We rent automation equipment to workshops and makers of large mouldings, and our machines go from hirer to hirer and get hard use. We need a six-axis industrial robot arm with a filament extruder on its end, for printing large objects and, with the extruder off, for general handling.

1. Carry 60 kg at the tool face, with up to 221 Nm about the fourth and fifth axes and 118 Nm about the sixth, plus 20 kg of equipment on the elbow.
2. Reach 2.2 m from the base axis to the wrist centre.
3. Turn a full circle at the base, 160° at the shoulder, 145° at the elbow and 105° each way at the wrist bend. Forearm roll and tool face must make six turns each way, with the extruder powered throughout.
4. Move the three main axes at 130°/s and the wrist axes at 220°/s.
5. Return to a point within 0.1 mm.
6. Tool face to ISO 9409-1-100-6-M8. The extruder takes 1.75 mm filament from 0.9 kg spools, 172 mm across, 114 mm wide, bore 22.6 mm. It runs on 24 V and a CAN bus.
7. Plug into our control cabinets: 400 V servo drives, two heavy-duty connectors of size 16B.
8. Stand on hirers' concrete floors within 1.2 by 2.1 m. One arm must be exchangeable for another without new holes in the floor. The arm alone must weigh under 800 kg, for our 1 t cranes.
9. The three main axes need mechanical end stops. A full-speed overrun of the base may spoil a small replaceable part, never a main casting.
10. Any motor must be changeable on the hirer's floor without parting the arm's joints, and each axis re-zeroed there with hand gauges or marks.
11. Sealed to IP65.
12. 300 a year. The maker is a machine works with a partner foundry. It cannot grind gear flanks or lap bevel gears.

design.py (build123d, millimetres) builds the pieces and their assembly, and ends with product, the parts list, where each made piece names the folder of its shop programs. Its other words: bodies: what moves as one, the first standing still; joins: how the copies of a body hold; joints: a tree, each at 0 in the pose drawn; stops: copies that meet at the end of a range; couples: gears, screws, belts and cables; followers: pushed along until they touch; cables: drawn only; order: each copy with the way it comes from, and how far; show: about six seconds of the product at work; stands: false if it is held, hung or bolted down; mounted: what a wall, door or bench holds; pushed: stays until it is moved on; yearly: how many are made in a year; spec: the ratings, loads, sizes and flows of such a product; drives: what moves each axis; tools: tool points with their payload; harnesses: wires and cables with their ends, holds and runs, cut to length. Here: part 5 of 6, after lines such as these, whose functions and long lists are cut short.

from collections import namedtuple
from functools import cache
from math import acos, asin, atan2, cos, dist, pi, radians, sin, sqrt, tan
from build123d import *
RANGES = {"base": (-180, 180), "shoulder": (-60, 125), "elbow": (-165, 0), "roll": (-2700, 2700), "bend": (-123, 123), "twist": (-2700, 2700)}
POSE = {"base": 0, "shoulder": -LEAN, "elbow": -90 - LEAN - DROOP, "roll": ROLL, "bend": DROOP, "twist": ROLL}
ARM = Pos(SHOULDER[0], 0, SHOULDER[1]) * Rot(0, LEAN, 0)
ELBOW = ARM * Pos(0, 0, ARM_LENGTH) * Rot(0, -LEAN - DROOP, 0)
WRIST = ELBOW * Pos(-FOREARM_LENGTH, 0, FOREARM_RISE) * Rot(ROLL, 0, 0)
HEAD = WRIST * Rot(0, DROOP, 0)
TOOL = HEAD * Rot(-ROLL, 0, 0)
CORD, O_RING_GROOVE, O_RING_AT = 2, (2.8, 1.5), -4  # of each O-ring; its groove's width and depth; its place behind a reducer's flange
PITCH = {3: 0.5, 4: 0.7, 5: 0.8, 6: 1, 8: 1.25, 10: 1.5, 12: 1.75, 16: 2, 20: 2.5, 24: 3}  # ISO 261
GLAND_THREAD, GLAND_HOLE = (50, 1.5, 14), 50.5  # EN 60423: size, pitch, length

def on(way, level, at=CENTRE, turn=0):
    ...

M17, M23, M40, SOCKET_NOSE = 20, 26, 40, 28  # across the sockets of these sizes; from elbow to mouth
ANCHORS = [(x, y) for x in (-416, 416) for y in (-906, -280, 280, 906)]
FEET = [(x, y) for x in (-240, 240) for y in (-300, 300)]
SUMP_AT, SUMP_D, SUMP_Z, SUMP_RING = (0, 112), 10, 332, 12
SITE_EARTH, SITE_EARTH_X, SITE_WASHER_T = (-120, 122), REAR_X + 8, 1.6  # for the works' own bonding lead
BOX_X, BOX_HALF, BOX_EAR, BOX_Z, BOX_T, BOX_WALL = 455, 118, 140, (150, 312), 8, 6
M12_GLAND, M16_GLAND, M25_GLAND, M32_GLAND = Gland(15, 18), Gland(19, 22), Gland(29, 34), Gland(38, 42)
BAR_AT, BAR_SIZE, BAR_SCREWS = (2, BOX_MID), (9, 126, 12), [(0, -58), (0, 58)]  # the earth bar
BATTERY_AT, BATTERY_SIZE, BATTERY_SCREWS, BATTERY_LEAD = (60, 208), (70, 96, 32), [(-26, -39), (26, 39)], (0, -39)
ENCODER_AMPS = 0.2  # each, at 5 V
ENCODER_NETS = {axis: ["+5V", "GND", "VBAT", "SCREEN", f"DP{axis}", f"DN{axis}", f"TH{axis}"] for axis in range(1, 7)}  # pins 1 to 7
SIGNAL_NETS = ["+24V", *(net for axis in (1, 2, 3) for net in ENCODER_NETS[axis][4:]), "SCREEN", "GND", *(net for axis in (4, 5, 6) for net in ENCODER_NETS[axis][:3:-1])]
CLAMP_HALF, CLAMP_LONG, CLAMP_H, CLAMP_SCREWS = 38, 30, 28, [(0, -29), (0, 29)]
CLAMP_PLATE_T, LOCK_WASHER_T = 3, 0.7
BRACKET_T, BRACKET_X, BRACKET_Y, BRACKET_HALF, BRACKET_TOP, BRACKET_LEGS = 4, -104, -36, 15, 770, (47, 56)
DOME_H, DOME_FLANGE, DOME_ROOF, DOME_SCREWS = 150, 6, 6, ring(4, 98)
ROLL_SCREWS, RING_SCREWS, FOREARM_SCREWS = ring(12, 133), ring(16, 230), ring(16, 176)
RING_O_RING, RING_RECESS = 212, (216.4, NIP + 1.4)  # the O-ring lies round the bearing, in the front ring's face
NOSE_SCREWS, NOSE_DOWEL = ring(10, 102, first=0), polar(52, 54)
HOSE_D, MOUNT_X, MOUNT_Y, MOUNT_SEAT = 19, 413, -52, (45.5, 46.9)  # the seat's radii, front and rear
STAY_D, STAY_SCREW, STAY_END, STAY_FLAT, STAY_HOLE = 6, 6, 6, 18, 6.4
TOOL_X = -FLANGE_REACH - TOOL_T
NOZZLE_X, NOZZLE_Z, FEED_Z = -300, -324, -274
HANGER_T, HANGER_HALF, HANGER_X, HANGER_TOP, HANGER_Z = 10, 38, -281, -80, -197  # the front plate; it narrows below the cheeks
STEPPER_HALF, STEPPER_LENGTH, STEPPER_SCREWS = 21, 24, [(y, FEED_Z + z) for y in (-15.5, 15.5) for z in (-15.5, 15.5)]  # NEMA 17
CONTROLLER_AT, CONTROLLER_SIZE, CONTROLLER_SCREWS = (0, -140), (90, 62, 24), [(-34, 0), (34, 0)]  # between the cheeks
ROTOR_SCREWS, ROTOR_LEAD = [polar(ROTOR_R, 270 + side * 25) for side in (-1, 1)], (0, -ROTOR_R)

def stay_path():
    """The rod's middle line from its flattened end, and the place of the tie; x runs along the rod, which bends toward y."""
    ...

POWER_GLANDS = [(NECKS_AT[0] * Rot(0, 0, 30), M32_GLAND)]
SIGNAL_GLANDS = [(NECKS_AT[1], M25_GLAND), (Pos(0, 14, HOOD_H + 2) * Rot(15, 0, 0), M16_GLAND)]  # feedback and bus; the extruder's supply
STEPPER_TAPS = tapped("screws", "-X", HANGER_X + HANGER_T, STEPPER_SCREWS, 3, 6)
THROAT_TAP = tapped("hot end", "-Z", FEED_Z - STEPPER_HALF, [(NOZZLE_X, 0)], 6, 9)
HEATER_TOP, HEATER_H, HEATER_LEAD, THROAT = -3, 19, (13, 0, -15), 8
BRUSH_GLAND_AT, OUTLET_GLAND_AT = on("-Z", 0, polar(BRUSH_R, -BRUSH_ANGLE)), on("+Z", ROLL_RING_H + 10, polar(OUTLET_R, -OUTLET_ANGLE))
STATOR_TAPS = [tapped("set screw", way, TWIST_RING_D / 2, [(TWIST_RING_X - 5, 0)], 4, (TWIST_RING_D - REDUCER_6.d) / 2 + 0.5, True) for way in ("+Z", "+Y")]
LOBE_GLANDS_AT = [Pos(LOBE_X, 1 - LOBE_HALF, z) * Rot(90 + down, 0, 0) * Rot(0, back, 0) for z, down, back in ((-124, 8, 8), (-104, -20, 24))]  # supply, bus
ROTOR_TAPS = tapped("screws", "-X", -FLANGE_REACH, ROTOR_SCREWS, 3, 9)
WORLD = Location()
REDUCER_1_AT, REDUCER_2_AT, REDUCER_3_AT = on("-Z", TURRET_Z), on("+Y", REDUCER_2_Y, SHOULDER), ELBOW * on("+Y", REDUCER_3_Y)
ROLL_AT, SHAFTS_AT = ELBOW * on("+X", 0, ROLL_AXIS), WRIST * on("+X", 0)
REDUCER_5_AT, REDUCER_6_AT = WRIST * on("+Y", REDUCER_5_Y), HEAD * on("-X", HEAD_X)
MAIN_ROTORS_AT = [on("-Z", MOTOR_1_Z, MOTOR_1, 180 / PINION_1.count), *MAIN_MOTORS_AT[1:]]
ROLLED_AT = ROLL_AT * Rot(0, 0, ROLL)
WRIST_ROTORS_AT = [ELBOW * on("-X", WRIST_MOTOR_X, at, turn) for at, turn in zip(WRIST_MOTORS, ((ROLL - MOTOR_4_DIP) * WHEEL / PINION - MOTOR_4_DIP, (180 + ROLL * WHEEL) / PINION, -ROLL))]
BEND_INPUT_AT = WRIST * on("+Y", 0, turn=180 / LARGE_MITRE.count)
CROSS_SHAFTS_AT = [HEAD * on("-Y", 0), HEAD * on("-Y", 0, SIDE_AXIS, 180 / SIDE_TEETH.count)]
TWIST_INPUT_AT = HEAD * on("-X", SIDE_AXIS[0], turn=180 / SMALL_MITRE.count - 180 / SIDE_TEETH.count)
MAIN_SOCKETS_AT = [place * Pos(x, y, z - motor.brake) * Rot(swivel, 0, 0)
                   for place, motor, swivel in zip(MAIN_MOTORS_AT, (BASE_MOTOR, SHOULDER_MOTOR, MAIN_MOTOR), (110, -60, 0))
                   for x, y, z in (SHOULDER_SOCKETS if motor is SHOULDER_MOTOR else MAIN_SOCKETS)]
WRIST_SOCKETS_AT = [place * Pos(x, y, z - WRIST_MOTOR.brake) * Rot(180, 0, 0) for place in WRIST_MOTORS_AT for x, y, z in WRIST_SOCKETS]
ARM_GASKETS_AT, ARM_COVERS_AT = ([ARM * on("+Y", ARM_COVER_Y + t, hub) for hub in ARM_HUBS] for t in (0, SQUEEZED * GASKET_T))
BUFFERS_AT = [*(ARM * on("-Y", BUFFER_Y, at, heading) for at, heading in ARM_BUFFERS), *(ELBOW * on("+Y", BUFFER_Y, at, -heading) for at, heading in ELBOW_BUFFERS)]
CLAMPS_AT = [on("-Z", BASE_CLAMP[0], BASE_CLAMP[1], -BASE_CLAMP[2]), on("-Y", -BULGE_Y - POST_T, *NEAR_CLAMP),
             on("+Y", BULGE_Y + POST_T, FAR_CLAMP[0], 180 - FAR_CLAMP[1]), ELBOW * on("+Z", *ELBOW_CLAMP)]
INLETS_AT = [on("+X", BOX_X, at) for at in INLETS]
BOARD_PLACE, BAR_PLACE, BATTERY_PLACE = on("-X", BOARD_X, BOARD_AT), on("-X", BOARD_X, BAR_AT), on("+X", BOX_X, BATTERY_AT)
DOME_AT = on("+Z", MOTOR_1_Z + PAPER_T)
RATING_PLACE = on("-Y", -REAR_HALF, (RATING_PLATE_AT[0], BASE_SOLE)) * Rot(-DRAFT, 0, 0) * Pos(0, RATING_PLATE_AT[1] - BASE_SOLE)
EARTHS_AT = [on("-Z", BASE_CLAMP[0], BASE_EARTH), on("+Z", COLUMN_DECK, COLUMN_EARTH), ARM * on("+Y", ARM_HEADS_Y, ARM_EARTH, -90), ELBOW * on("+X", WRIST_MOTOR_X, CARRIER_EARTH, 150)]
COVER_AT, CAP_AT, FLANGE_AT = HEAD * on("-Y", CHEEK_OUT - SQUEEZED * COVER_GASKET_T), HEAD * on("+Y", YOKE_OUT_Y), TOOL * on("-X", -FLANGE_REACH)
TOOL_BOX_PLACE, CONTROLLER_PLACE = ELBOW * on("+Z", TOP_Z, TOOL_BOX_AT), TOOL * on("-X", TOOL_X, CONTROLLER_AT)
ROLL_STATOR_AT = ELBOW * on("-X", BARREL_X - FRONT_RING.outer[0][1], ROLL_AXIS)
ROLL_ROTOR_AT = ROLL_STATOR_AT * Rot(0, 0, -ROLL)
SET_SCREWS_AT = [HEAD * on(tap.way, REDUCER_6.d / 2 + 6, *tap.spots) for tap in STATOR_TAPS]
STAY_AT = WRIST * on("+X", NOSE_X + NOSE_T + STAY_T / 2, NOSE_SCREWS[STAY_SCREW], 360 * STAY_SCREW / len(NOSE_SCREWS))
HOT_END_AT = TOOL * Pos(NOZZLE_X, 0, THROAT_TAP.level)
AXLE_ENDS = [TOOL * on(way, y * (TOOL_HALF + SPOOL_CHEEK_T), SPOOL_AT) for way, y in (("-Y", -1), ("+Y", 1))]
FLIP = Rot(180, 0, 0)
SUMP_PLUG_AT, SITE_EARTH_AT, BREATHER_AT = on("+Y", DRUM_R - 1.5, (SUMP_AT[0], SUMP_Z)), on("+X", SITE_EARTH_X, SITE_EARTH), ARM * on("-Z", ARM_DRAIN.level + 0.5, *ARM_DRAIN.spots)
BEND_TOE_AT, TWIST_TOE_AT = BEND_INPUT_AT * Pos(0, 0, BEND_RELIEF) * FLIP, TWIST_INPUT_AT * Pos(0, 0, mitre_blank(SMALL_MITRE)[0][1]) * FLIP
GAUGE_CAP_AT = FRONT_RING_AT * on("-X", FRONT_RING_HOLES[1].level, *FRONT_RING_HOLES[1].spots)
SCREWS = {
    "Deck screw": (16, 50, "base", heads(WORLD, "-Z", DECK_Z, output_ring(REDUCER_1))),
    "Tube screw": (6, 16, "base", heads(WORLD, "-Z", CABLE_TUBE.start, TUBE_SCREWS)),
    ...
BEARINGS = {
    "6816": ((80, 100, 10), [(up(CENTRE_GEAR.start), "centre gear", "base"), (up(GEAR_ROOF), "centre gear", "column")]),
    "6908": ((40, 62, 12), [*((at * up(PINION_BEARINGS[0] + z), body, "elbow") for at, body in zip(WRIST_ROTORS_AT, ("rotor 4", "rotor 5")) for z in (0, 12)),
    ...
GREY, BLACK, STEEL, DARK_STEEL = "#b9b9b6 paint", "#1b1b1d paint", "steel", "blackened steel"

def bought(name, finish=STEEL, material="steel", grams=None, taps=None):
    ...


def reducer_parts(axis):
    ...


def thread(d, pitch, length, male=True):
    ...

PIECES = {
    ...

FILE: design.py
    **{name: {**bought(f"headless screw plug M{d}, pre-coated with sealant", finish), **thread(d, PITCH[d], d)} for name, d, finish in (("Flush plug", 8, "zinc steel"), ("Drain plug", 12, DARK_STEEL))},
    "Breather plug": {**bought("headless breather and drain plug M8 IP66, with sintered core", "brass", "brass"), **thread(8, PITCH[8], 8)},
    "Drain O-ring": {"bought": f"ORING {SUMP_RING}x{CORD}"}, "Front ring O-ring": {"bought": f"ORING {RING_O_RING}x{CORD}"},
    "Gauge cap": bought("push-in cap for a hole of 10", "black plastic", "LDPE", 2),
    "Floor anchor": bought("concrete anchor bolt M20x200", "zinc steel"),
    "Anchor washer": {"bought": "ISO7089 M20"}, "Site earth washer": {"bought": "ISO7089 M8"},
    "Foot bolt": {"bought": "ISO4017 M24x180", "finish": "zinc steel"}, "Foot washer": {"bought": "ISO7089 M24"},
    "Power inlet": bought("heavy-duty panel socket 16B with gasket, modular: 9 contacts of 40 A and 12 of 10 A for 830 V, 12 of 10 A for 250 V, leading earth on the frame", "grey paint", "aluminium", 340),
    "Signal inlet": bought("heavy-duty panel socket 16B with gasket, 40 contacts, 250 V 10 A", "grey paint", "aluminium", 280),
    "Power plug": bought("heavy-duty plug 16B with slant-entry hood, locking clip and screen gland M32", "#a9adb3 paint", "aluminium", 420),
    "Signal plug": bought("heavy-duty plug 16B with slant-entry hood, locking clip and screen glands M25 and M16", "#a9adb3 paint", "aluminium", 380),
    "Conduit gland": {**bought("cable gland M50x1.5 IP66 with face gasket, slit multi-hole rubber seal and a swivel for conduit 42", "black plastic", "PA6", 80), **thread(*GLAND_THREAD)},
    "Dome gland": {**bought("cable gland M50x1.5 IP66 with face gasket and slit multi-hole rubber seal", "black plastic", "PA6", 70), **thread(*GLAND_THREAD)},
    "Earth bar": bought("earth bar with 12 screw terminals for 6 mm2", "brass", "brass", 95),
    "Battery box": bought("battery box IP67 with hinged lid, gasket, lead and a lithium cell 3.6 V 8.5 Ah", "black plastic", "ABS", 130),
    "Earth lock washer": bought("serrated lock washer DIN 6798 A 6.4", "zinc steel", "spring steel"),
    "Clamp liner": bought("split cable grommet 22/42", "black rubber", "rubber NBR"),
    "Gland nut": {**bought("lock nut M50x1.5", "black plastic", "PA6", 12), **thread(*GLAND_THREAD[:2], 7, False)},
    "Elbow terminal box": bought("die-cast terminal box 106x72x32 with sockets M17 and M12, and a gland", "#8c8c8a paint", "aluminium", 300),
    **{f"Roll slip ring {part}": bought("thin-section through-bore slip ring IP65, bore 192, 5 circuits of 48 V 5 A, gold on gold, 60 rpm", "aluminium", "aluminium", grams)
       for part, grams in (("stator", 220), ("rotor", 260))},
    **{f"Twist slip ring {part}": bought("robot flange slip ring IP65, bore 125, 5 circuits of 48 V 5 A, gold on gold, 120 rpm", BLACK, "aluminium", grams, taps)
       for part, grams, taps in (("stator", 340, STATOR_TAPS), ("rotor", 130, ROTOR_TAPS))},
    "Set screw": {"bought": "ISO4026 M4x6"},
    "Guide tube": bought("PTFE tube 6x3, cut to length", "grey plastic", "PTFE", 4),
    "Tie mount": bought("bonded cable tie mount 20x20 with a hollow base, for tubes", "grey plastic", "PA6", 2),
    "Tool controller": bought("extruder controller in a case 90x62x24, 24 V, CAN bus, with stepper driver, heater output with thermal cut-out, and thermistor input", "black plastic", "ABS", 110),
    "Feed motor": bought("stepper motor NEMA 17, 24 long, 24 V 1 A", BLACK, grams=150, taps=STEPPER_TAPS),
    "Feeder": bought("geared filament feeder 3:1 with finned body, for NEMA 17", "#33363f paint", "aluminium", 110, THROAT_TAP),
    "Hot end": {**bought("hot end with heater 24 V 40 W, thermistor and nozzle 0.8", DARK_STEEL, "aluminium", 45), **thread(THROAT_TAP.d, PITCH[THROAT_TAP.d], -THROAT)},
    "Spool": bought("spool of filament 1.75 mm", "white plastic", "PLA", 900),
}


def named(piece, *numbers):
    return [f"{piece}-{k}" for k in numbers or [1]]


def first(*pieces):
    return [f"{piece}-1" for piece in pieces]


def every(screw):
    return named(screw, *range(1, len(SCREWS[screw][3]) + 1))


MOTORS = dict(enumerate([("Base motor", 1), ("Shoulder motor", 1), ("Main motor", 1), ("Wrist motor", 1), ("Wrist motor", 2), ("Wrist motor", 3)], 1))


def motor_part(axis, part):
    return f"{MOTORS[axis][0]} {part}-{MOTORS[axis][1]}"


def motor_sockets(axis):
    """For power, and for the encoder."""
    prefix, k = MOTORS[axis]
    return first(f"{prefix} power socket", f"{prefix} socket") if axis == 2 else named(f"{prefix} socket", 2 * k - 1, 2 * k)


def motor_case(axis):
    return [motor_part(axis, part) for part in ("stator", "brake", "encoder")] + motor_sockets(axis)


def main_rotor(k):
    return [motor_part(k, "rotor"), f"Main key-{k}", f"{('Base', 'Input', 'Elbow')[k - 1]} pinion-1"]


BODIES = {
    "base": first("Floor plate", "Base", "Reducer 1 carrier"),
    "toggle": ["Stop toggle-1"],
    "column": [*first("Column", "Reducer 1 case", "Reducer 2 case", "Reducer 1 O-ring", "Reducer 2 O-ring", "Striker", "Striker buffer", "Cable bracket", "Near post", "Far post",
                      "Cable dome", "Dome gasket", "Dome gland", "Gland nut"), "Tube seal-2", "Earth lock washer-2", *named("Clamp half", 3, 4, 5, 6), *named("Clamp plate", 2, 3),
               *motor_case(1), *motor_case(2), *(copy for piece in ("Main motor O-ring", "Grease plug", "Oil plug") for copy in named(piece, 1, 2))],
    "upper arm": [*first("Upper arm", "Reducer 2 carrier", "Reducer 3 carrier"), "Earth lock washer-3", "Breather plug-1", *named("Gland nut", 2, 3),
                  *(copy for piece in ("Arm gasket", "Arm cover", "Conduit gland", "Buffer block", "Buffer") for copy in named(piece, 1, 2))],
    "elbow": [*first("Elbow housing", "Motor carrier", "Elbow terminal box", "Reducer 3 case", "Reducer 4 case", "Reducer 3 O-ring", "Front ring", "Gauge cap", "Roll slip ring stator", "Roll seal",
                     "Case gasket", "Front ring O-ring"),
              *motor_case(3), "Main motor O-ring-3", "Earth lock washer-4", *(copy for k in (1, 2, 3) for copy in motor_case(k + 3)), *named("Wrist motor O-ring", 1, 2, 3),
              *(copy for piece in ("Buffer", "Grease plug", "Oil plug") for copy in named(piece, 3, 4)), *named("Elbow buffer block", 1, 2),
              *named("Clamp half", 7, 8), "Clamp plate-4", *named("Dowel", 1, 2), *named("Circlip 62", 1, 2)],
    "forearm": [*first("Forearm", "Reducer 4 output", "Roll hub", "Bearing retainer", "Hub seal", "Wrist body", "Seal ring", "Bevel shim", "Bearing sleeve", "Reducer 5 case", "Reducer 5 O-ring",
                       "Bearing cartridge", "Zero scale", "Roll slip ring rotor", "Tie mount", "Hose stay"),
                "Bevel shim-2", "Sleeve O-ring-1", "Wrist seal-1", "Dowel-3", *named("Wrist plug", 1, 2), *named("Flush plug", 1, 2)],
    "head": [*first("Wrist head", "Reducer 5 output", "Bend seal", "Cover gasket", "Wrist cover", "Wrist yoke", "Wrist cap", "Reducer 6 case", "Reducer 6 O-ring", "Zero index"),
             "Twist slip ring stator-1", *named("Set screw", 1, 2), "Bearing cartridge-2", "Zero scale-2", *named("Dowel", 4, 5), *named("Flush plug", 3, 4, 5, 6)],
    "flange": [*first("Tool flange", "Reducer 6 output", "Tool plate", "Tool dowel", "Spool axle", "Extruder hanger", "Feed motor", "Feeder", "Hot end", "Filament guide", "Guide tube",
                      "Tool controller", "Twist slip ring rotor", "Flange dowel"), *named("Spool cheek", 1, 2), *named("Washer M12", 2, 3)],
    "spool": ["Spool-1"],
    "centre gear": first("Centre gear", "Bull wheel", "Reducer 1 first stage"),
    "rotor 1": [*main_rotor(1), "Washer M12-1"], "rotor 2": [*main_rotor(2), "Reducer 2 first stage-1"], "rotor 3": [*main_rotor(3), "Reducer 3 first stage-1"],
    "rotor 4": [*first("Wrist motor rotor", "Wrist motor key", "Roll pinion"), "Circlip 40-2"],
    "roll input": first("Reducer 4 wave generator", "Roll gear", "Roll key", "Circlip 55"),
    "rotor 5": ["Wrist motor rotor-2", "Wrist motor key-2", "Bend pinion-1", "Circlip 40-3"],
    "drive tube": [*first("Drive tube", "Gear spacer", "Bend gear", "Tube key", "Circlip 30", "Tube bevel", "Circlip 40", "Shaft seal"), *named("Tube pin", 1, 2)],
    "bend input": first("Reducer 5 wave generator", "Bend bevel", "Bend key", "Washer M8"),
    "rotor 6": ["Wrist motor rotor-3", "Wrist motor key-3", *first("Coupling", "Coupling pin", "Drive shaft", "Shaft bevel", "Shaft pin")],
    "cross shaft": first("Cross shaft", "Cross key", "Cross gear", "Circlip 15"),
    "side shaft": ["Cross shaft-2", "Cross key-2", "Side gear-1", "Circlip 15-2"],
    "twist input": first("Reducer 6 wave generator", "Twist bevel", "Twist key", "Washer M5"),
}
for screw_name, (_, _, carriers, _) in SCREWS.items():
    carriers = [carriers] if isinstance(carriers, str) else carriers
    for n, screw_copy in enumerate(every(screw_name)):
        BODIES[carriers[n * len(carriers) // len(every(screw_name))]].append(screw_copy)
for bearing_number, (_, bearing_uses) in BEARINGS.items():
    for n, (_, inner_body, outer_body) in enumerate(bearing_uses, 1):
        BODIES[inner_body].append(f"Bearing {bearing_number} inner-{n}")
        BODIES[outer_body].append(f"Bearing {bearing_number} outer-{n}")


def point(frame, x=0, y=0, z=0):
    return [round(v, 4) for v in (frame * Pos(x, y, z)).position]


def heading(frame, x=0, y=0, z=0):
    return [round(v, 8) for v in (frame * Pos(x, y, z)).position - frame.position]


def hinge(name, fixed, moves, frame):
    limits = {"range": [end - POSE[name] for end in RANGES[name]]} if name in RANGES else {}
    return {"name": name, "type": "hinge", "on": fixed, "moves": moves, "at": point(frame), "axis": heading(frame, z=1), **limits}


def shaft(body, fixed, frame):
    return hinge(body, fixed, body, frame)


def geared(follows, drive, ratio, *between, **more):
    return {"follows": follows, "drive": drive, "ratio": ratio, "between": list(between), **more}


def put(copies, frame=None, travel=0):
    """A step that comes along the frame's z, from its +z side if travel is positive."""
    step = {"put": [copies] if isinstance(copies, str) else list(copies)}
    return step if frame is None else {**step, "from": heading(frame, z=1 if travel > 0 else -1), "travel": abs(travel)}


def drive_in(screw, *numbers, reach=0):
    d, length, _, places = SCREWS[screw]
    return put(named(screw, *numbers) if numbers else every(screw), places[numbers[0] - 1 if numbers else 0], reach or length + 2 * d)


def lay_in(screw, k, side):
    """A screw that is laid in from the side, between ribs, and then driven."""
    _, length, _, places = SCREWS[screw]
    return {"put": named(screw, k), "path": [heading(places[k - 1], z=length + 2), side]}


def bearing(number, k):
    return [f"Bearing {number} inner-{k}", f"Bearing {number} outer-{k}"]


def slip_ring(axis):
    return first(f"{axis} slip ring stator", f"{axis} slip ring rotor")


def group(name, *steps):
    return {"group": name, "steps": list(steps)}


ACROSS = Rot(0, 90, 0)  # a key comes from a shaft's +x
BUFFER_BLOCKS = [*named("Buffer block", 1, 2), *named("Elbow buffer block", 1, 2)]
CLAMP_PAIRS = [("Clamp screw", 1, 2), ("Column clamp screw", 1, 2), ("Column clamp screw", 3, 4), ("Clamp screw", 3, 4)]


def main_drive(k):
    rotor, key, pinion = main_rotor(k)
    at = MAIN_ROTORS_AT[k - 1]
    end_screw = [drive_in("Sun screw", k - 1)] if k > 1 else [put("Washer M12-1", at, 20), drive_in("Pinion screw")]
    return [group(f"motor {k}", put([*motor_case(k), rotor]), put(f"Main motor O-ring-{k}", at, 70), put(key, at * ACROSS, 20), put(pinion, at, 70), *end_screw),
            put(f"@motor {k}", at, -260), drive_in("Main motor screw", *range(4 * k - 3, 4 * k + 1))]


def wrist_drive(k):
    at = WRIST_ROTORS_AT[k - 1]
    return [group(f"motor {k + 3}", put([*motor_case(k + 3), f"Wrist motor rotor-{k}"]), put(f"Wrist motor O-ring-{k}", at, 50), put(f"Wrist motor key-{k}", at * ACROSS, 20)),
            put(f"@motor {k + 3}", at, -280), drive_in("Wrist motor screw", *range(4 * k - 3, 4 * k + 1), reach=250)]


def wrist_pinion(k, pinion):
    return [put(bearing("6908", 2 * k), ROLL_AT, 80), put(bearing("6908", 2 * k - 1), ROLL_AT, 70), put(f"Circlip 62-{k}", ROLL_AT, 50), put(pinion, ROLL_AT, -80), put(f"Circlip 40-{k + 1}", ROLL_AT, 50)]


def sealed_reducer(axis, frame, travel, *more):
    return group(f"reducer {axis}", put(first(*reducer_parts(axis))), put(f"Reducer {axis} O-ring-1", frame, travel), *more)

def cartridge(k):
    at = CROSS_SHAFTS_AT[k - 1]
    return [group(f"cartridge {k}", put(f"Bearing cartridge-{k}"), put(bearing("6902", 2 * k + 1), at, -20), put(bearing("6902", 2 * k + 2), at, 20), put(f"Cross shaft-{k}", at, -80), put(f"Cross key-{k}", at * ACROSS, 20)),
            put(f"@cartridge {k}", at, 100), drive_in("Cartridge screw", *range(4 * k - 3, 4 * k + 1))]


def close_clamp(k):
    stack = [*["Clamp liner-1"] * (k == 1), f"Clamp half-{2 * k}", f"Clamp plate-{k}"]
    return [*(put(copy, CLAMPS_AT[k - 1], 30) for copy in stack), drive_in(*CLAMP_PAIRS[k - 1])]


def earth(k):
    return [put(f"Earth lock washer-{k}", EARTHS_AT[k - 1], 20), drive_in("Earth screw", k)]


def buffer(k):
    at, screw, n = BUFFERS_AT[k - 1], "Buffer screw" if k <= 2 else "Elbow buffer screw", 2 - k % 2
    return [group(f"buffer {k}", put(BUFFER_BLOCKS[k - 1]), put(f"Buffer-{k}", at * ACROSS, 20)), put(f"@buffer {k}", at, 60), drive_in(screw, 2 * n - 1, 2 * n)]


def arm_cover(k):
    at = ARM_COVERS_AT[k - 1]
    return [group(f"arm cover {k}", put(f"Arm cover-{k}"), put(f"Conduit gland-{k}", at, 30), put(f"Gland nut-{k + 1}", at, -30)),
            put(f"Arm gasket-{k}", at, 20), put(f"@arm cover {k}", at, 30), drive_in("Arm cover screw", *range(6 * k - 5, 6 * k + 1))]


NEAR, SIDE = on("-Y", 0), WRIST * on("-Y", 0)
ROBOT_STEPS = [
    group("centre gear", put("Centre gear-1"), put("Bull wheel-1", WORLD, 50), put(bearing("6816", 1), WORLD, -20), put(bearing("6816", 2), WORLD, 20)),
    sealed_reducer(1, WORLD, 30, put("Tube seal-1", WORLD, 80), put("@centre gear", WORLD, 70)),
    group("turret", put("Column-1"), put("Tube seal-2", WORLD, -90), put("@reducer 1", WORLD, -90), drive_in("Reducer 1 screw"),
          put("Striker-1", WORLD, -40), drive_in("Striker screw"), put("Striker buffer-1", WORLD, -50)),
    put("Base-1"), put("Rating plate-1", RATING_PLACE, 20), put("Stop toggle-1", WORLD, 50), put("Toggle pivot-1", WORLD, 60),
    put("Drain O-ring-1", WORLD, 110), put("Drain plug-1", SUMP_PLUG_AT, 30), put("Site earth washer-1", SITE_EARTH_AT, 20), drive_in("Site earth screw"),
    put("@turret", WORLD, 130), drive_in("Deck screw"), put("Cable tube-1", WORLD, -450), drive_in("Tube screw"),
    *main_drive(1), put("Near post-1", NEAR, 30), drive_in("Post screw", 1, 2), put("Far post-1", NEAR, -30), drive_in("Post screw", 3, 4),
    sealed_reducer(2, REDUCER_2_AT, -80), put("@reducer 2", REDUCER_2_AT, 260), drive_in("Reducer 2 screw"),
    group("upper arm", put("Upper arm-1"), put("Breather plug-1", BREATHER_AT, 20), *buffer(1), *buffer(2)), put("@upper arm", REDUCER_2_AT, 200), drive_in("Shoulder screw"),
    *main_drive(2), put([*named("Grease plug", 1, 2), "Oil plug-1"], NEAR, 30), put("Oil plug-2", WORLD, 30),
    sealed_reducer(3, REDUCER_3_AT, -70), group("reducer 4", put(first(*reducer_parts(4))), put("Roll key-1", ROLLED_AT * ACROSS, 20)),
    group("front ring", put("Front ring-1"), put("Roll seal-1", ROLL_AT, -30), put(bearing("RB15025", 1), ROLL_AT, 40), put("Roll hub-1", ROLL_AT, -60),
          put("Bearing retainer-1", ROLL_AT, 20), drive_in("Retainer screw"), put("Hub seal-1", ROLL_AT, -20), put("Gauge cap-1", GAUGE_CAP_AT, 20), put("Front ring O-ring-1", ROLL_AT, 40)),
    group("elbow", put("Elbow housing-1"), put("@reducer 3", REDUCER_3_AT, 200), drive_in("Reducer 3 screw"), *buffer(3), *buffer(4), put("@reducer 4", ROLL_AT, -140), drive_in("Reducer 4 screw", reach=80),
          put("@front ring", ROLL_AT, -80), drive_in("Front ring screw", *range(3, len(RING_SCREWS) + 1)), drive_in("Hub screw"),
          put("Roll gear-1", ROLL_AT, 70), put("Circlip 55-1", ROLL_AT, 40), put(named("Dowel", 1, 2), ROLL_AT, 20)),
    put("@elbow", NEAR, 120), drive_in("Elbow screw"), *main_drive(3), put([*named("Grease plug", 3, 4), "Oil plug-3"], NEAR, 30), put("Oil plug-4", NEAR, -30),
    put("Forearm-1", ROLL_AT, -40), put(slip_ring("Roll"), ROLL_AT, -680), drive_in("Forearm screw"), drive_in("Front ring screw", 1, 2), put("Tie mount-1", SIDE, 20),
    group("shafts", put("Tube bevel-1"), put(bearing("6902", 1), SHAFTS_AT, -20), put(bearing("6902", 2), SHAFTS_AT, 80), put("Shaft seal-1", SHAFTS_AT, 70), put("Shaft bevel-1", SHAFTS_AT, -110),
          put("Drive shaft-1", SHAFTS_AT, 90), put("Shaft pin-1", WRIST, 40), put(bearing("6703", 1), SHAFTS_AT, 650), put(bearing("6703", 2), SHAFTS_AT, 340),
          put(bearing("6908", 5), SHAFTS_AT, 960), put(bearing("6908", 6), SHAFTS_AT, 960),
          put("Circlip 40-1", SHAFTS_AT, 960), put("Drive tube-1", SHAFTS_AT, 920), put("Tube pin-1", WRIST, 20), put("Tube pin-2", WRIST, -20)),
    sealed_reducer(5, REDUCER_5_AT, -50, put("Bend key-1", BEND_INPUT_AT * ACROSS, 20), put("Bend bevel-1", BEND_TOE_AT, 40), put("Washer M8-1", BEND_TOE_AT, 20), drive_in("Bend bevel screw")),
    sealed_reducer(6, REDUCER_6_AT, -70, put("Twist key-1", TWIST_INPUT_AT * ACROSS, 20), put("Twist bevel-1", TWIST_TOE_AT, 40), put("Washer M5-1", TWIST_TOE_AT, 20), drive_in("Twist bevel screw")),
    group("head", put("Wrist head-1"), put("Bend seal-1", SIDE, 60), put([*named("Dowel", 4, 5), "Zero index-1"], SIDE, -20), put("@reducer 6", REDUCER_6_AT, 90), drive_in("Reducer 6 screw"), *cartridge(2)),
    group("tool flange", put("Tool flange-1"), put("Flange dowel-1", FLANGE_AT, -20), put("Tool dowel-1", FLANGE_AT, 30)),
    group("sleeve", put("Bearing sleeve-1"), put("Wrist seal-1", SHAFTS_AT, 20), put("Sleeve O-ring-1", SHAFTS_AT, 20)),
    group("wrist", put("Wrist body-1"), put("Seal ring-1", SIDE, 30), put("Bevel shim-1", SHAFTS_AT, 120), put("@shafts", SHAFTS_AT, 150), put("@sleeve", SHAFTS_AT, 930), put("Bevel shim-2", SHAFTS_AT, 860), put("Dowel-3", SHAFTS_AT, 20),
          put("@reducer 5", REDUCER_5_AT, 70), drive_in("Reducer 5 screw"), put("@head", SIDE, 160), put(bearing("6812", 1), SIDE, 50), *cartridge(1),
          put("Cross gear-1", SIDE, 40), put("Side gear-1", SIDE, 40), put(named("Circlip 15", 1, 2), SIDE, 20), put("Cover gasket-1", SIDE, 20), put("Wrist cover-1", SIDE, 20), drive_in("Cover screw"),
          put("Wrist yoke-1", SIDE, -60), drive_in("Yoke hub screw"), drive_in("Yoke foot screw"), put("Wrist cap-1", SIDE, -20), drive_in("Cap screw"),
          put("@tool flange", FLANGE_AT, 30), drive_in("Flange screw"),
          put(first("Wrist plug", "Flush plug"), WRIST, 20), put(["Wrist plug-2", "Flush plug-2"], WRIST, -20), put(named("Flush plug", 3, 5), HEAD, 40), put(named("Flush plug", 4, 6), HEAD, -40),
          put(named("Zero scale", 1, 2), SIDE, 20)),
    put("@wrist", ROLL_AT, -860), put("Hose stay-1", STAY_AT * ACROSS, 30),
    *(lay_in("Wrist screw", k, heading(WRIST, 0, *at)) for k, at in enumerate(NOSE_SCREWS, 1)),
    put(bearing("6806", 1), ROLL_AT, 70), put("Gear spacer-1", ROLL_AT, 60), put("Tube key-1", ROLLED_AT * ACROSS, 20), put("Bend gear-1", ROLL_AT, 70), put("Circlip 30-1", ROLL_AT, 40),
    put("Coupling-1", ROLL_AT, 40), put("Coupling pin-1", WRIST, 50),
    group("motor carrier", put("Motor carrier-1"), *wrist_pinion(1, "Roll pinion-1"), *wrist_pinion(2, "Bend pinion-1")),
    put("Case gasket-1", ROLL_AT, 80), put("@motor carrier", ROLL_AT, 130), drive_in("Carrier screw"), *wrist_drive(3), *wrist_drive(1), *wrist_drive(2),
    put("Elbow terminal box-1", ELBOW, 40), drive_in("Terminal box screw", 1, 2, reach=60),
    # The harness comes tested, with its contacts crimped; the plugs' housings go on once it is threaded through the glands. Its lower end goes down the cable tube, its upper one through the arm.
    group("dome", put("Cable dome-1"), put("Dome gland-1", WORLD, 30), put("Gland nut-1", WORLD, -120)), put("Dome gasket-1", WORLD, 300), put("@dome", WORLD, 300),
    drive_in("Dome screw", reach=250), put("Cable bracket-1", WORLD, 300), drive_in("Bracket screw", reach=280),
    *(step for k in (1, 2, 3, 4) for step in (*earth(k), put(f"Clamp half-{2 * k - 1}", CLAMPS_AT[k - 1], 30), *close_clamp(k))), *arm_cover(1), *arm_cover(2),
    group("connector box", put("Connector box-1"), put("Encoder board-1", BOARD_PLACE, 50), drive_in("Board screw"), put("Earth bar-1", BOARD_PLACE, 50), drive_in("Earth bar screw"),
          put(first("Power inlet", "Signal inlet", "Battery box"), BOARD_PLACE, -30), drive_in("Inlet screw"), drive_in("Battery box screw", reach=60)),
    put("Box gasket-1", BOARD_PLACE, -20), put("@connector box", BOARD_PLACE, -50), drive_in("Box screw"),
    put("Tray gasket-1", WORLD, -30), put("Cable tray-1", WORLD, -30), drive_in("Tray screw"),
]
ANCHOR_NUMBERS = range(1, len(ANCHORS) + 1)
# The arm is built and wired at the works; on site it is set on its plate, plugged in, and given its tool.
ORDER = [
    group("robot", *ROBOT_STEPS),
    put("Floor plate-1"), put(named("Anchor washer", *ANCHOR_NUMBERS), WORLD, 20), put(named("Floor anchor", *ANCHOR_NUMBERS), WORLD, 40), put(named("Levelling pad", 1, 2, 3, 4), WORLD, 20),
    put("@robot", WORLD, 40), *({"put": named("Foot washer", k), "path": [[0, 0, 20], [0, 4 * y, 0]]} for k, (_, y) in enumerate(FEET, 1)),
    put(named("Foot bolt", 1, 2, 3, 4), WORLD, 200), put(first("Power plug", "Signal plug"), BOARD_PLACE, -30),
    group("tool plate", put("Tool plate-1"), put(slip_ring("Twist"), FLANGE_AT, -30), drive_in("Slip ring screw"),
          put("Tool controller-1", CONTROLLER_PLACE, 20), drive_in("Terminal box screw", 3, 4, reach=50)),
    put("@tool plate", FLANGE_AT, 50), drive_in("Tool screw"), *(put(f"Set screw-{k}", at, 15) for k, at in enumerate(SET_SCREWS_AT, 1)),
    group("feeder", put("Feeder-1"), put("Hot end-1", TOOL, -20), put("Guide tube-1", TOOL, 20)),
    group("extruder", put("Extruder hanger-1"), put("Feed motor-1", FLANGE_AT, -30), put("@feeder", FLANGE_AT, 30), drive_in("Feeder screw"), put("Filament guide-1", TOOL, 110), drive_in("Guide screw"),
          put("Spool cheek-2", AXLE_ENDS[1], 20), drive_in("Cheek screw", 9, 10)),
    put("@extruder", AXLE_ENDS[1], 140), drive_in("Cheek screw", 6, 7, 8), put("Spool cheek-1", AXLE_ENDS[0], 20), drive_in("Cheek screw", 1, 2, 3, 4, 5),
    group("spool", put("Spool axle-1"), put("Spool-1", AXLE_ENDS[0], 130)), put("@spool", TOOL, 140),
    put("Washer M12-2", AXLE_ENDS[0], 20), drive_in("Axle screw", 1), put("Washer M12-3", AXLE_ENDS[1], 20), drive_in("Axle screw", 2),
]

PRESSED = [
    ("Bull wheel-1", "Centre gear-1"),  # shrunk on hot
    ("Bearing 6816 inner-1", "Centre gear-1"), ("Bearing 6816 inner-2", "Centre gear-1"), ("Bearing 6816 outer-1", "Reducer 1 carrier-1"), ("Bearing 6816 outer-2", "Column-1"),
    *(pair for k, pinion in enumerate(2 * ["Roll pinion-1"] + 2 * ["Bend pinion-1"], 1) for pair in ((f"Bearing 6908 inner-{k}", pinion), (f"Bearing 6908 outer-{k}", "Motor carrier-1"))),
    ("Seal ring-1", "Wrist body-1"), ("Bearing 6812 inner-1", "Wrist body-1"), ("Bearing 6812 outer-1", "Wrist head-1"), ("Bearing RB15025 inner-1", "Roll hub-1"),
    *((f"Bearing 6902 outer-{k}", seat) for k, seat in enumerate(2 * ["Tube bevel-1"] + 2 * ["Bearing cartridge-1"] + 2 * ["Bearing cartridge-2"], 1)),
    ("Tube seal-1", "Reducer 1 carrier-1"), ("Tube seal-2", "Column-1"), ("Roll seal-1", "Front ring-1"), ("Bend seal-1", "Wrist head-1"), ("Wrist seal-1", "Bearing sleeve-1"),
    ("Hub seal-1", "Roll hub-1"), ("Shaft seal-1", "Tube bevel-1"), ("Gauge cap-1", "Front ring-1"),
    # dowels (m6 in H7), grooved pins and spring pins are drawn at their holes' size
    *((f"Dowel-{k}", seat) for k, seat in enumerate(2 * ["Elbow housing-1"] + ["Wrist body-1"] + 2 * ["Wrist head-1"], 1)), ("Tool dowel-1", "Tool flange-1"),
    ("Tube pin-1", "Tube bevel-1"), ("Tube pin-2", "Tube bevel-1"), ("Shaft pin-1", "Shaft bevel-1"), ("Coupling pin-1", "Coupling-1"),
    ("Flange dowel-1", "Tool flange-1"),
]
GLUED = [
    *((f"Buffer-{k}", back) for k, back in enumerate(BUFFER_BLOCKS, 1)), ("Striker buffer-1", "Striker-1"),
    ("Zero scale-1", "Wrist body-1"), ("Zero scale-2", "Wrist head-1"), ("Zero index-1", "Wrist head-1"), ("Rating plate-1", "Base-1"), ("Tie mount-1", "Forearm-1"),
    # with retaining compound, which also takes the play out of the pinned joints and seals them
    ("Bearing 6703 inner-1", "Drive shaft-1"), ("Bearing 6703 inner-2", "Drive shaft-1"), ("Shaft bevel-1", "Drive shaft-1"), ("Drive tube-1", "Tube bevel-1"),
]

# ---- Wiring. The drives with their fuses and current limits, the fused 24 V supply and the two-channel stop circuit, which takes the torque off and drops the brakes, are in the cabinet.
# Rails: 400 V three-phase from one drive for each motor and 24 V for each brake (1 A), by the power inlet; 24 V for the encoder board (0.3 A) and the extruder (2.5 A),
# by the signal inlet; 5 V for the encoders (1.2 A), made on the board; 3.6 V for their turn counters, from the battery box.
# From the dome on, each motor has a sheathed cable whose screen is joined to its earth core. Inside the shut base, tube and dome these go on as fine-stranded cores,
# which lie loosely in a braided sleeve. Axis 1 twists each core and signal cable by 350 degrees a metre; the thickest, an encoder's, bears 480.
# The extruder's supply and CAN bus pass both slip rings to its controller, which drives the feed motor and the heater and reads the thermistor.
# Feedback and bus go in screened pairs. The encoders' screens meet on the board, which its screws bond to the box.
# Every earth core ends on the earth bar, and that on the leading contact of the power inlet's frame.
PHASES = {1: (2.5, 11, 9.2), 2: (6, 22.7, 12), 3: (1.5, 8.5, 8), **dict.fromkeys((4, 5, 6), (0.75, 3, 7))}  # mm2, amps at rated torque and 1.5 Nm/A, and the cable's diameter
BOARD_AMPS = 0.3
# The contacts of the power inlet and of its plug: 1 to 9 of 40 A, 10 to 21 of 10 A for 830 V, 22 to 33 for the brakes, and 34, the frame's
POWER_PINS = {**{f"{phase}{axis}": 3 * axis - 2 + k for axis in MOTORS for k, phase in enumerate("UVW")},
              **{f"BRAKE{axis}{pole}": 20 + 2 * axis + k for axis in MOTORS for k, pole in enumerate("+-")}, "PE": 34}
TOOL_SUPPLY = [("TOOL+24V", "brown", 2.5), ("TOOL0V", "blue", 2.5)]
TOOL_BUS = [("CANH", "white", 0.05), ("CANL", "green", 0.05), ("SCREEN", "screen", 0)]
TOOL_NETS = [("A+", 1), ("A-", 1), ("B+", 1), ("B-", 1), ("HEAT+", 1.7), ("HEAT-", 1.7), ("NTC+", 0.01), ("NTC-", 0.01)]
CORE_COLOURS = ["white", "brown", "green", "yellow", "grey", "pink", "blue", "red"]  # DIN 47100
CONDUIT = "conduit 32"


def points(frame, *places):
    return [point(frame, *place) for place in places]


def end(copy, by, frame, z=0, **more):
    """A plug or a lead that comes out along the frame's z."""
    return {"on": copy, "by": by, "at": point(frame, z=z), "out": heading(frame, z=1), "row": heading(frame, x=1), **more}


def motor_plug(axis, k):
    size = "M40" if (axis, k) == (2, 0) else "M23" if axis <= 3 else "M17"
    return end(motor_sockets(axis)[k], f"{size} {(6, 9)[k]}", (MAIN_SOCKETS_AT + WRIST_SOCKETS_AT)[2 * axis - 2 + k], SOCKET_NOSE,
               keyed=f"numbered {axis}, and cut to length", fitted_in_place=True)


def power_cores(axis):
    """Net, pin at the motor, size, colour and amps."""
    size, amps, _ = PHASES[axis]
    return [*((f"{phase}{axis}", pin, size, colour, amps) for phase, pin, colour in (("U", "1", "brown"), ("V", "2", "black"), ("W", "6", "grey"))),
            *((f"BRAKE{axis}{pole}", pin, 0.5, colour, 1) for pole, pin, colour in (("+", "4", "red"), ("-", "5", "blue")))]


def motor_wires(axis):
    """The cores of a motor's cable, below the end of its sheath."""
    return [*([net, f"power.{POWER_PINS[net]}", f"sheaths.{net}", f"{size} mm2 {colour} PTFE flex 600 V", amps] for net, _, size, colour, amps in power_cores(axis)),
            ["PE", f"bar.{axis}", f"sheaths.PE{axis}", f"{PHASES[axis][0]} mm2 green-yellow PTFE flex 600 V"]]


def motor_cable(axis):
    size, _, d = PHASES[axis]
    return {"kind": f"6x{size} screened PTFE robot cable 600 V", "d": d, "from": "sheaths", "to": f"motor {axis}",
            "cores": [*([net, net, pin, f"{colour} {mm2} mm2", amps] for net, pin, mm2, colour, amps in power_cores(axis)), *(["PE", f"PE{axis}", "3", core, 0] for core in ("green-yellow", "screen"))]}


def paired(nets, pins, amps):
    """Cores pair by pair, on the same pin at both ends, and the screen."""
    screen = str(nets.index("SCREEN") + 1)
    return [*([nets[pin - 1], str(pin), str(pin), CORE_COLOURS[k % 8], amps if k < 2 else 0.05] for k, pin in enumerate(pins)), ["SCREEN", screen, screen, "screen", 0]]


def encoder_cable(axis):
    return {"kind": "3x2x0.25 screened PTFE robot cable", "d": 4.2, "from": f"J{axis}", "to": f"encoder {axis}", "cores": paired(ENCODER_NETS[axis], (1, 2, 5, 6, 3, 7), ENCODER_AMPS)}


def tool_cores(cores, pins):
    """On the pins that follow these at a cable's two ends."""
    return [[net, *(str(pin + k) for pin in pins), colour, amps] for k, (net, colour, amps) in enumerate(cores)]


def supply_cable(start, to, pins=(1, 1), kind="2x1 PTFE robot cable", d=5.5):
    return {"kind": kind, "d": d, "from": start, "to": to, "cores": tool_cores(TOOL_SUPPLY, pins)}


def bus_cable(start, to, pins=(1, 1)):
    return {"kind": "1x2x0.25 screened PTFE robot cable", "d": 3, "from": start, "to": to, "cores": tool_cores(TOOL_BUS, pins)}


INSERTS = {"Power": (POWER_PINS["PE"], 40), "Signal": (40, 10)}  # contacts, and the amps of the largest


def insert_end(copy, inlet, drawn, frame, z=0, **more):
    """An inlet and its plug have the same insert."""
    contacts, amps = INSERTS[inlet]
    return end(copy, f"heavy-duty {contacts}", frame, z, drawn=drawn, amps=amps, keyed="coding pins", **more)


SIGNAL_PAIRS = (1, 12, 2, 3, 5, 6, 8, 9, 14, 15, 17, 18, 20, 21, 4, 7, 10, 13, 16, 19)
TOOL_PIN = len(SIGNAL_NETS) + 10  # nine contacts of the signal inlet stay empty between feedback and extruder
ARM_HARNESS = {
    "name": "Arm", "after": "Dome screw-4",
    "ends": {
        **{inlet.lower(): insert_end("Connector box-1", inlet, f"{inlet} inlet-1", at * FLIP, 8, fitted_in_place=True) for inlet, at in zip(INSERTS, INLETS_AT)},
        "sheaths": {"body": "column", "by": "strip", "at": point(DOME_AT, z=DOME_H - 20), "along": [0, 0, 1]},
        "bar": end("Earth bar-1", "ferrule", BAR_PLACE * Rot(0, 0, 90), BAR_SIZE[2], pitch=7),
        **{f"earth {k}": {"on": f"Earth screw-{k}", "by": "ring M6", "at": point(at, z=LOCK_WASHER_T), "out": heading(at, x=1), "row": heading(at, z=1)} for k, at in enumerate(EARTHS_AT, 1)},
        **{f"J{k}": {"board": "Encoder board-1", "ref": f"J{k}", "keyed": "numbered", "fitted_in_place": True} for k in range(1, 8)},
        **{f"{name} {axis}": motor_plug(axis, k) for axis in MOTORS for k, name in enumerate(("motor", "encoder"))},
        **{name: end("Elbow terminal box-1", plug, TOOL_BOX_PLACE * on("+X", 53, (y, 13)), fitted_in_place=True) for name, plug, y in (("tool", "M17 6", 12), ("bus", "M12 4", -20))},
    },
    "holds": {
        **{name: {"by": f"Clamp half-{2 * k}" if k > 1 else "Clamp liner-1", "at": point(at, z=CLAMP_H), "along": heading(at, x=1), "after": f"{screw}-{last}"}
           for k, (name, at, (screw, _, last)) in enumerate(zip(("base clamp", "near clamp", "far clamp", "elbow clamp"), CLAMPS_AT, CLAMP_PAIRS), 1)},
        "gland 1": {"by": "Dome gland-1", "at": point(DOME_AT, z=DOME_H + 5), "along": [0, 0, 1]},
        **{f"gland {k + 1}": {"by": f"Conduit gland-{k}", "at": point(at, z=11), "along": heading(at, z=1), "after": f"Arm cover screw-{6 * k}"} for k, at in enumerate(ARM_COVERS_AT, 1)},
        "bracket": {"tie": "Cable bracket-1", "at": [BRACKET_X - 9, BRACKET_Y, 672], "along": [0, -0.65, -0.75], "after": "Bracket screw-2"},
        "fan": {"at": [320, 0, 222], "along": [-0.9, -0.4, 0]},
        "turret": {"at": point(DOME_AT, z=DOME_H + 32), "along": [0, 0, 1]},
        "shoulder": {"at": [-209, -181, 520], "along": [-1, 0, 0]},
        "arm": {"at": point(ARM, 0, 171, 250), "along": heading(ARM, z=1)},
        "tail": {"at": point(ELBOW, 215, 30, 305), "along": heading(ELBOW, x=1)},
    },
    "runs": [
        *({"via": [name, length, "fan"], "cover": "ties"} for name, length in (("power", 165), ("signal", 140), ("bar", 110))), ["earth 1", 150, "fan"],
        *([f"J{axis}", length, "fan"] for axis, length in zip(MOTORS, 2 * (120, 130, 150))),
        ["J7", 210, [372, 45, 215], [372, -15, 215], "signal"],
        # the bight before the base clamp lets the connector box come 100 off the base
        {"via": ["fan", 245, [268, -42, 205], [222, -15, 210], [212, 45, 222], "base clamp"], "cover": "braid"},
        {"via": ["base clamp", 1350, [120, 175, 212], [-40, 215, 185], [-190, 130, 155], [-212, -10, 120], [-115, -50, 104], [-30, -14, 112], [0, 0, 172], [0, 0, 320], [0, 0, 470], "sheaths"],
         "cover": "braid"},
        ["sheaths", 25, "gland 1", 27, "turret"],
        ["turret", 240, [-11, 13, 759], [-25, 60, 775], [-8, 103, 747], "motor 1"],
        ["turret", 215, [-2, 15, 755], [25, 75, 770], "encoder 1"],
        {"via": ["turret", 270, [-14, 4, 765], [-62, 8, 785], [-120, -2, 748], "bracket", 270, [-116, -72, 648], [-124, -118, 630], [-134, -163, 596], [-152, -180, 550], "shoulder"], "cover": "sleeve"},
        ["shoulder", 122, [-259, -191, 538], "motor 2"], ["shoulder", 165, "encoder 2"],
        {"via": ["turret", 325, [5, -20, 760], [24, -70, 780], [70, -124, 754], [120, -138, 722], "near clamp"], "cover": "ties"},
        {"via": ["near clamp", 470, [285, -105, 650], [320, 0, 618], [285, 110, 600], "far clamp",
                 860, [60, 195, 630], [-110, 370, 655], [-290, 470, 670], [-392, 385, 670], "gland 2"], "cover": CONDUIT},
        {"via": ["gland 2", 305, *points(ARM, (0, 195, 18), (0, 168, 110)), "arm", 667, *points(ARM, (0, 175, 430), (0, 168, 750), (0, 195, 842)), "gland 3"], "cover": "braid"},
        ["turret", 325, [5, 25, 745], [25, 65, 700], [30, 85, 560], "earth 2"], ["earth 3", 175, point(ARM, 0, 142, 130), "arm"], ["earth 4", 200, *points(ELBOW, (62, -5, 285), (130, -2, 288)), "tail"],
        {"via": ["gland 3", 790, *points(ELBOW, (0, 370, 10), (-50, 450, 140), (-160, 350, 275), (-175, 185, 316)), "elbow clamp", 290, point(ELBOW, 80, 42, 312), "tail"], "cover": CONDUIT},
        ["tail", 525, *points(ELBOW, (290, 10, 275), (312, -35, 190), (250, -52, 132), (150, -55, 120), (112, -65, 55)), "motor 3"],
        ["tail", 565, *points(ELBOW, (285, 0, 275), (305, -50, 190), (250, -65, 128), (160, -68, 115), (122, -85, 10), (112, -125, -24)), "encoder 3"],
        *(["tail", length, *points(ELBOW, (275, 30 + (y - 30) / 4, 290), (310, 30 + (y - 30) * 0.7, (300 + z) / 2), (285, y, z + 10)), name] for name, length, y, z in (
            ("motor 4", 300, -89, 133), ("encoder 4", 310, -119, 133), ("motor 5", 250, 167, 225), ("encoder 5", 260, 167, 195), ("motor 6", 255, 15, 148), ("encoder 6", 240, -15, 148))),
        ["tail", 390, *points(ELBOW, (280, 15, 308), (280, -35, 310), (180, -25, 314)), "tool"], ["tail", 415, *points(ELBOW, (285, 5, 308), (270, -55, 310), (180, -50, 314)), "bus"],
    ],
    "wires": [["PE", f"power.{POWER_PINS['PE']}", "bar.11", "6 mm2 green-yellow flex"], *(["PE", f"bar.{6 + k}", f"earth {k}.1", "4 mm2 green-yellow PTFE flex"] for k in (1, 2, 3, 4)),
              *(wire for axis in MOTORS for wire in motor_wires(axis)),
              *([net, f"signal.{TOOL_PIN + k}", f"sheaths.{k + 1}", f"1 mm2 {colour} PTFE flex 600 V", amps] for k, (net, colour, amps) in enumerate(TOOL_SUPPLY))],
    "cables": [*(cable(axis) for axis in MOTORS for cable in (motor_cable, encoder_cable)), supply_cable("sheaths", "tool"), bus_cable("signal", "bus", (TOOL_PIN + 2, 1)),
               {"kind": "10x2x0.14 screened cable", "d": 5.9, "from": "signal", "to": "J7", "cores": paired(SIGNAL_NETS, SIGNAL_PAIRS, BOARD_AMPS)}],
}
BATTERY_HARNESS = {
    "name": "Battery", "after": "Battery box screw-2",
    "ends": {"battery": end("Battery box-1", "lead", BATTERY_PLACE * Pos(*BATTERY_LEAD) * FLIP, BOX_T + 1), "J8": {"board": "Encoder board-1", "ref": "J8"}},
    "runs": [{"via": ["battery", 185, [395, 62, 175], [378, 70, 225], [392, 76, 266], "J8"], "cover": "twisted"}],
    "wires": [["CELL", "battery.1", "J8.1", "AWG24 red", 0.001], ["GND", "battery.2", "J8.2", "AWG24 black", 0.001]],
}
ROLL_RING_LEAD = {
    "name": "Roll ring lead",
    "ends": {"elbow": end("Elbow terminal box-1", "mould", TOOL_BOX_PLACE * on("+Y", 36, (-30, 16))),
             "brushes": end("Roll slip ring stator-1", "mould", ROLL_STATOR_AT * BRUSH_GLAND_AT, M16_GLAND.length)},
    "runs": [{"via": ["elbow", 170, *points(ELBOW, (-110, 70, 303), (-125, 118, 278), (-155, 131, 266)), "brushes"], "cover": "sleeve"}],
    "cables": [supply_cable("elbow", "brushes"), bus_cable("elbow", "brushes", (3, 3))],
}
# The hose turns with the forearm. Past the stay it forks into its two leads, which bow out to the near side: that is the slack for axis 5.
HOSE_TIE = WRIST * Pos((WRIST.inverse() * STAY_AT * stay_path()[1]).position) * Rot(0, 0, 25) * Pos(0, -(STAY_D + HOSE_D) / 2)
TOOL_LEAD = {
    "name": "Tool lead",
    "ends": {"root": end("Roll slip ring rotor-1", "mould", ROLL_ROTOR_AT * OUTLET_GLAND_AT, M16_GLAND.length),
             **{name: end("Twist slip ring stator-1", "mould", HEAD * at, M12_GLAND.length) for name, at in zip(("supply", "bus"), LOBE_GLANDS_AT)}},
    "holds": {"mount": {"tie": "Tie mount-1", "at": point(WRIST, MOUNT_X, MOUNT_Y - HOSE_D / 2), "along": heading(WRIST, -0.75, 0, -0.66)},
              "stay": {"tie": "Hose stay-1", "at": point(HOSE_TIE), "along": heading(HOSE_TIE, -0.9, 0.25, -0.42)},
              "fork": {"at": point(WRIST, 105, -142, -206), "along": heading(WRIST, -0.92, -0.38, -0.03)}},
    "runs": [{"via": ["root", 377, *points(WRIST, (690, 52, 63), (630, 14, 73), (552, -22, 64), (475, -48, 42)), "mount",
                      300, *points(WRIST, (338, -72, -72), (268, -100, -135)), "stay", 92, "fork"], "cover": "white conduit 14"},
             {"via": ["fork", 490, *points(HEAD, (50, -220, -200), (-25, -280, -205), (-95, -255, -195), (-130, -180, -160)), "supply"], "cover": "conduit 5"},
             {"via": ["fork", 465, *points(HEAD, (55, -215, -185), (-5, -275, -150), (-65, -250, -115), (-120, -140, -98)), "bus"], "cover": "white conduit 7"}],
    "wires": [[net, f"root.{k}", f"supply.{k}", f"1 mm2 {colour} PTFE flex", amps] for k, (net, colour, amps) in enumerate(TOOL_SUPPLY, 1)],
    "cables": [bus_cable("root", "bus", (3, 1))],
}
CONTROLLER_HALF = CONTROLLER_SIZE[1] / 2
TWIST_RING_LEAD = {
    "name": "Twist ring lead", "after": "Terminal box screw-4",
    "ends": {"rings": end("Twist slip ring rotor-1", "lead", TOOL * on("-X", TOOL_X - 1, ROTOR_LEAD)),
             "controller": end("Tool controller-1", "JST XH 5", CONTROLLER_PLACE * on("-Y", -CONTROLLER_HALF, (0, 14)), fitted_in_place=True)},
    "runs": [{"via": ["rings", 46, point(TOOL, TOOL_X - 15, 0, -80), "controller"], "cover": "twisted"}],
    "wires": [[net, f"rings.{k}", f"controller.{k}", f"AWG22 {colour.replace('screen', 'black')} PTFE", amps] for k, (net, colour, amps) in enumerate(TOOL_SUPPLY + TOOL_BUS, 1)],
}
TOOL_HARNESS = {
    "name": "Extruder", "after": "Cheek screw-8",
    "ends": {"box": end("Tool controller-1", "mould", CONTROLLER_PLACE * on("+Y", CONTROLLER_HALF, (0, 14))),
             "feed": end("Feed motor-1", "lead", TOOL * on("+Z", FEED_Z + STEPPER_HALF, (HANGER_X + HANGER_T + STEPPER_LENGTH - 4, 0), 90)),
             "hot end": end("Hot end-1", "lead", HOT_END_AT * on("+X", HEATER_LEAD[0], HEATER_LEAD[1:]))},
    "holds": {"fork": {"at": point(TOOL, TOOL_X - 14, 0, -205), "along": heading(TOOL, z=-1)}},
    "runs": [{"via": ["box", 35, "fork"], "cover": "sleeve"}, {"via": ["fork", 88, *points(TOOL, (-212, -8, -236), (-240, -8, -230)), "feed"], "cover": "twisted"},
             {"via": ["fork", 175, *points(TOOL, (-205, 16, -252), (-238, 30, -268), (-262, 16, -306)), "hot end"], "cover": "twisted"}],
    "wires": [[net, f"box.{k + 1}", f"{'feed' if k < 4 else 'hot end'}.{k % 4 + 1}", "AWG22 black silicone", amps] for k, (net, amps) in enumerate(TOOL_NETS)],
}


def hood_end(k, inlet, gland):
    at, size = gland
    return insert_end(f"{inlet} inlet-1", inlet, f"{inlet} plug-1", INLETS_AT[k] * at, size.length)


def to_cabinet(x, d):
    """The leads go on along the floor."""
    return {"by": "open", "at": [x, 420, d / 2 + 0.5], "out": [0, -1, 0]}


# All screens are clamped in the hoods' glands. In the thick lead, the shoulder's phases and the earth core are a size larger than in the arm.
POWER_CORES = [*((net, f"{colour} {10 if size == 6 else size} mm2", amps) for axis in MOTORS for net, _, size, colour, amps in power_cores(axis)), ("PE", "green-yellow 10 mm2", 0)]
CABINET_LEADS = [
    {"name": "Cabinet power", "ends": {"plug": hood_end(0, "Power", POWER_GLANDS[0]), "cabinet": to_cabinet(545, 25)},
     "runs": [["plug", 583, [590, -58, 85], [604, 20, 26], [590, 130, 14], [555, 290, 13], "cabinet"]],
     "cables": [{"kind": "31x1.5 screened cable", "d": 25, "from": "plug", "to": "cabinet", "cores": [[net, *2 * [str(POWER_PINS[net])], *core] for net, *core in POWER_CORES]}]},
    {"name": "Cabinet signal",
     "ends": {"plug": hood_end(1, "Signal", SIGNAL_GLANDS[0]), "cabinet": to_cabinet(610, 14), "supply": hood_end(1, "Signal", SIGNAL_GLANDS[1]), "supply unit": to_cabinet(640, 10)},
     "runs": [{"via": ["plug", 568, [615, -24, 105], [665, 20, 30], [665, 120, 8], [620, 290, 7.5], "cabinet"], "cover": "grey sleeve"},
              ["supply", 565, [622, -16, 205], [660, 30, 165], [670, 110, 95], [655, 200, 30], [630, 300, 7], "supply unit"]],
     "cables": [{"kind": "10x2x0.25 screened cable", "d": 9, "from": "plug", "to": "cabinet", "cores": paired(SIGNAL_NETS, SIGNAL_PAIRS, BOARD_AMPS)},
                bus_cable("plug", "cabinet", 2 * [TOOL_PIN + 2]), supply_cable("supply", "supply unit", 2 * [TOOL_PIN], "2x1.5 rubber cable", 10)]},
    {"name": "Site earth",
     "ends": {"stud": {"on": "Site earth screw-1", "by": "ring M8", "at": point(SITE_EARTH_AT, z=SITE_WASHER_T), "out": [0, 1, 0], "row": [1, 0, 0]}, "works": to_cabinet(472, 7)},
     "runs": [["stud", 549, [440, -65, 116], [470, -20, 70], [474, 50, 14], [472, 200, 4], "works"]],
     "wires": [["PE", "stud.1", "works.1", "10 mm2 green-yellow flex"]]},
]

PRINT_CYCLE = [(0.35, 5, 8, 7.4, 0, 0.6, 0), (0.35, 0, 16, 15.8, 0, 0.2, 0), (0.35, -5, 8, 7.4, 0, 0.6, 0), (0.35, 0, 0, 0, 0, 0, 0),
               (0.8, 45, -20, 15, 35, -35, -25), (0.9, 95, 40, 20, 0, 20, 0), (1.9, -90, 5, 35, -35, 20, 50), (1.1, 0, 0, 0, 0, 0, 0)]

product = {
    "name": "Six-axis industrial robot arm, 60 kg, 2.2 m, with extruder",
    "yearly": 300,
    "pieces": PIECES,
    "bodies": BODIES,
    "joins": [*([*pair, "press"] for pair in PRESSED), *([*pair, "glue"] for pair in GLUED),
              *([f"{inlet} plug-1", f"{inlet} inlet-1", "clamp"] for inlet in INSERTS)],
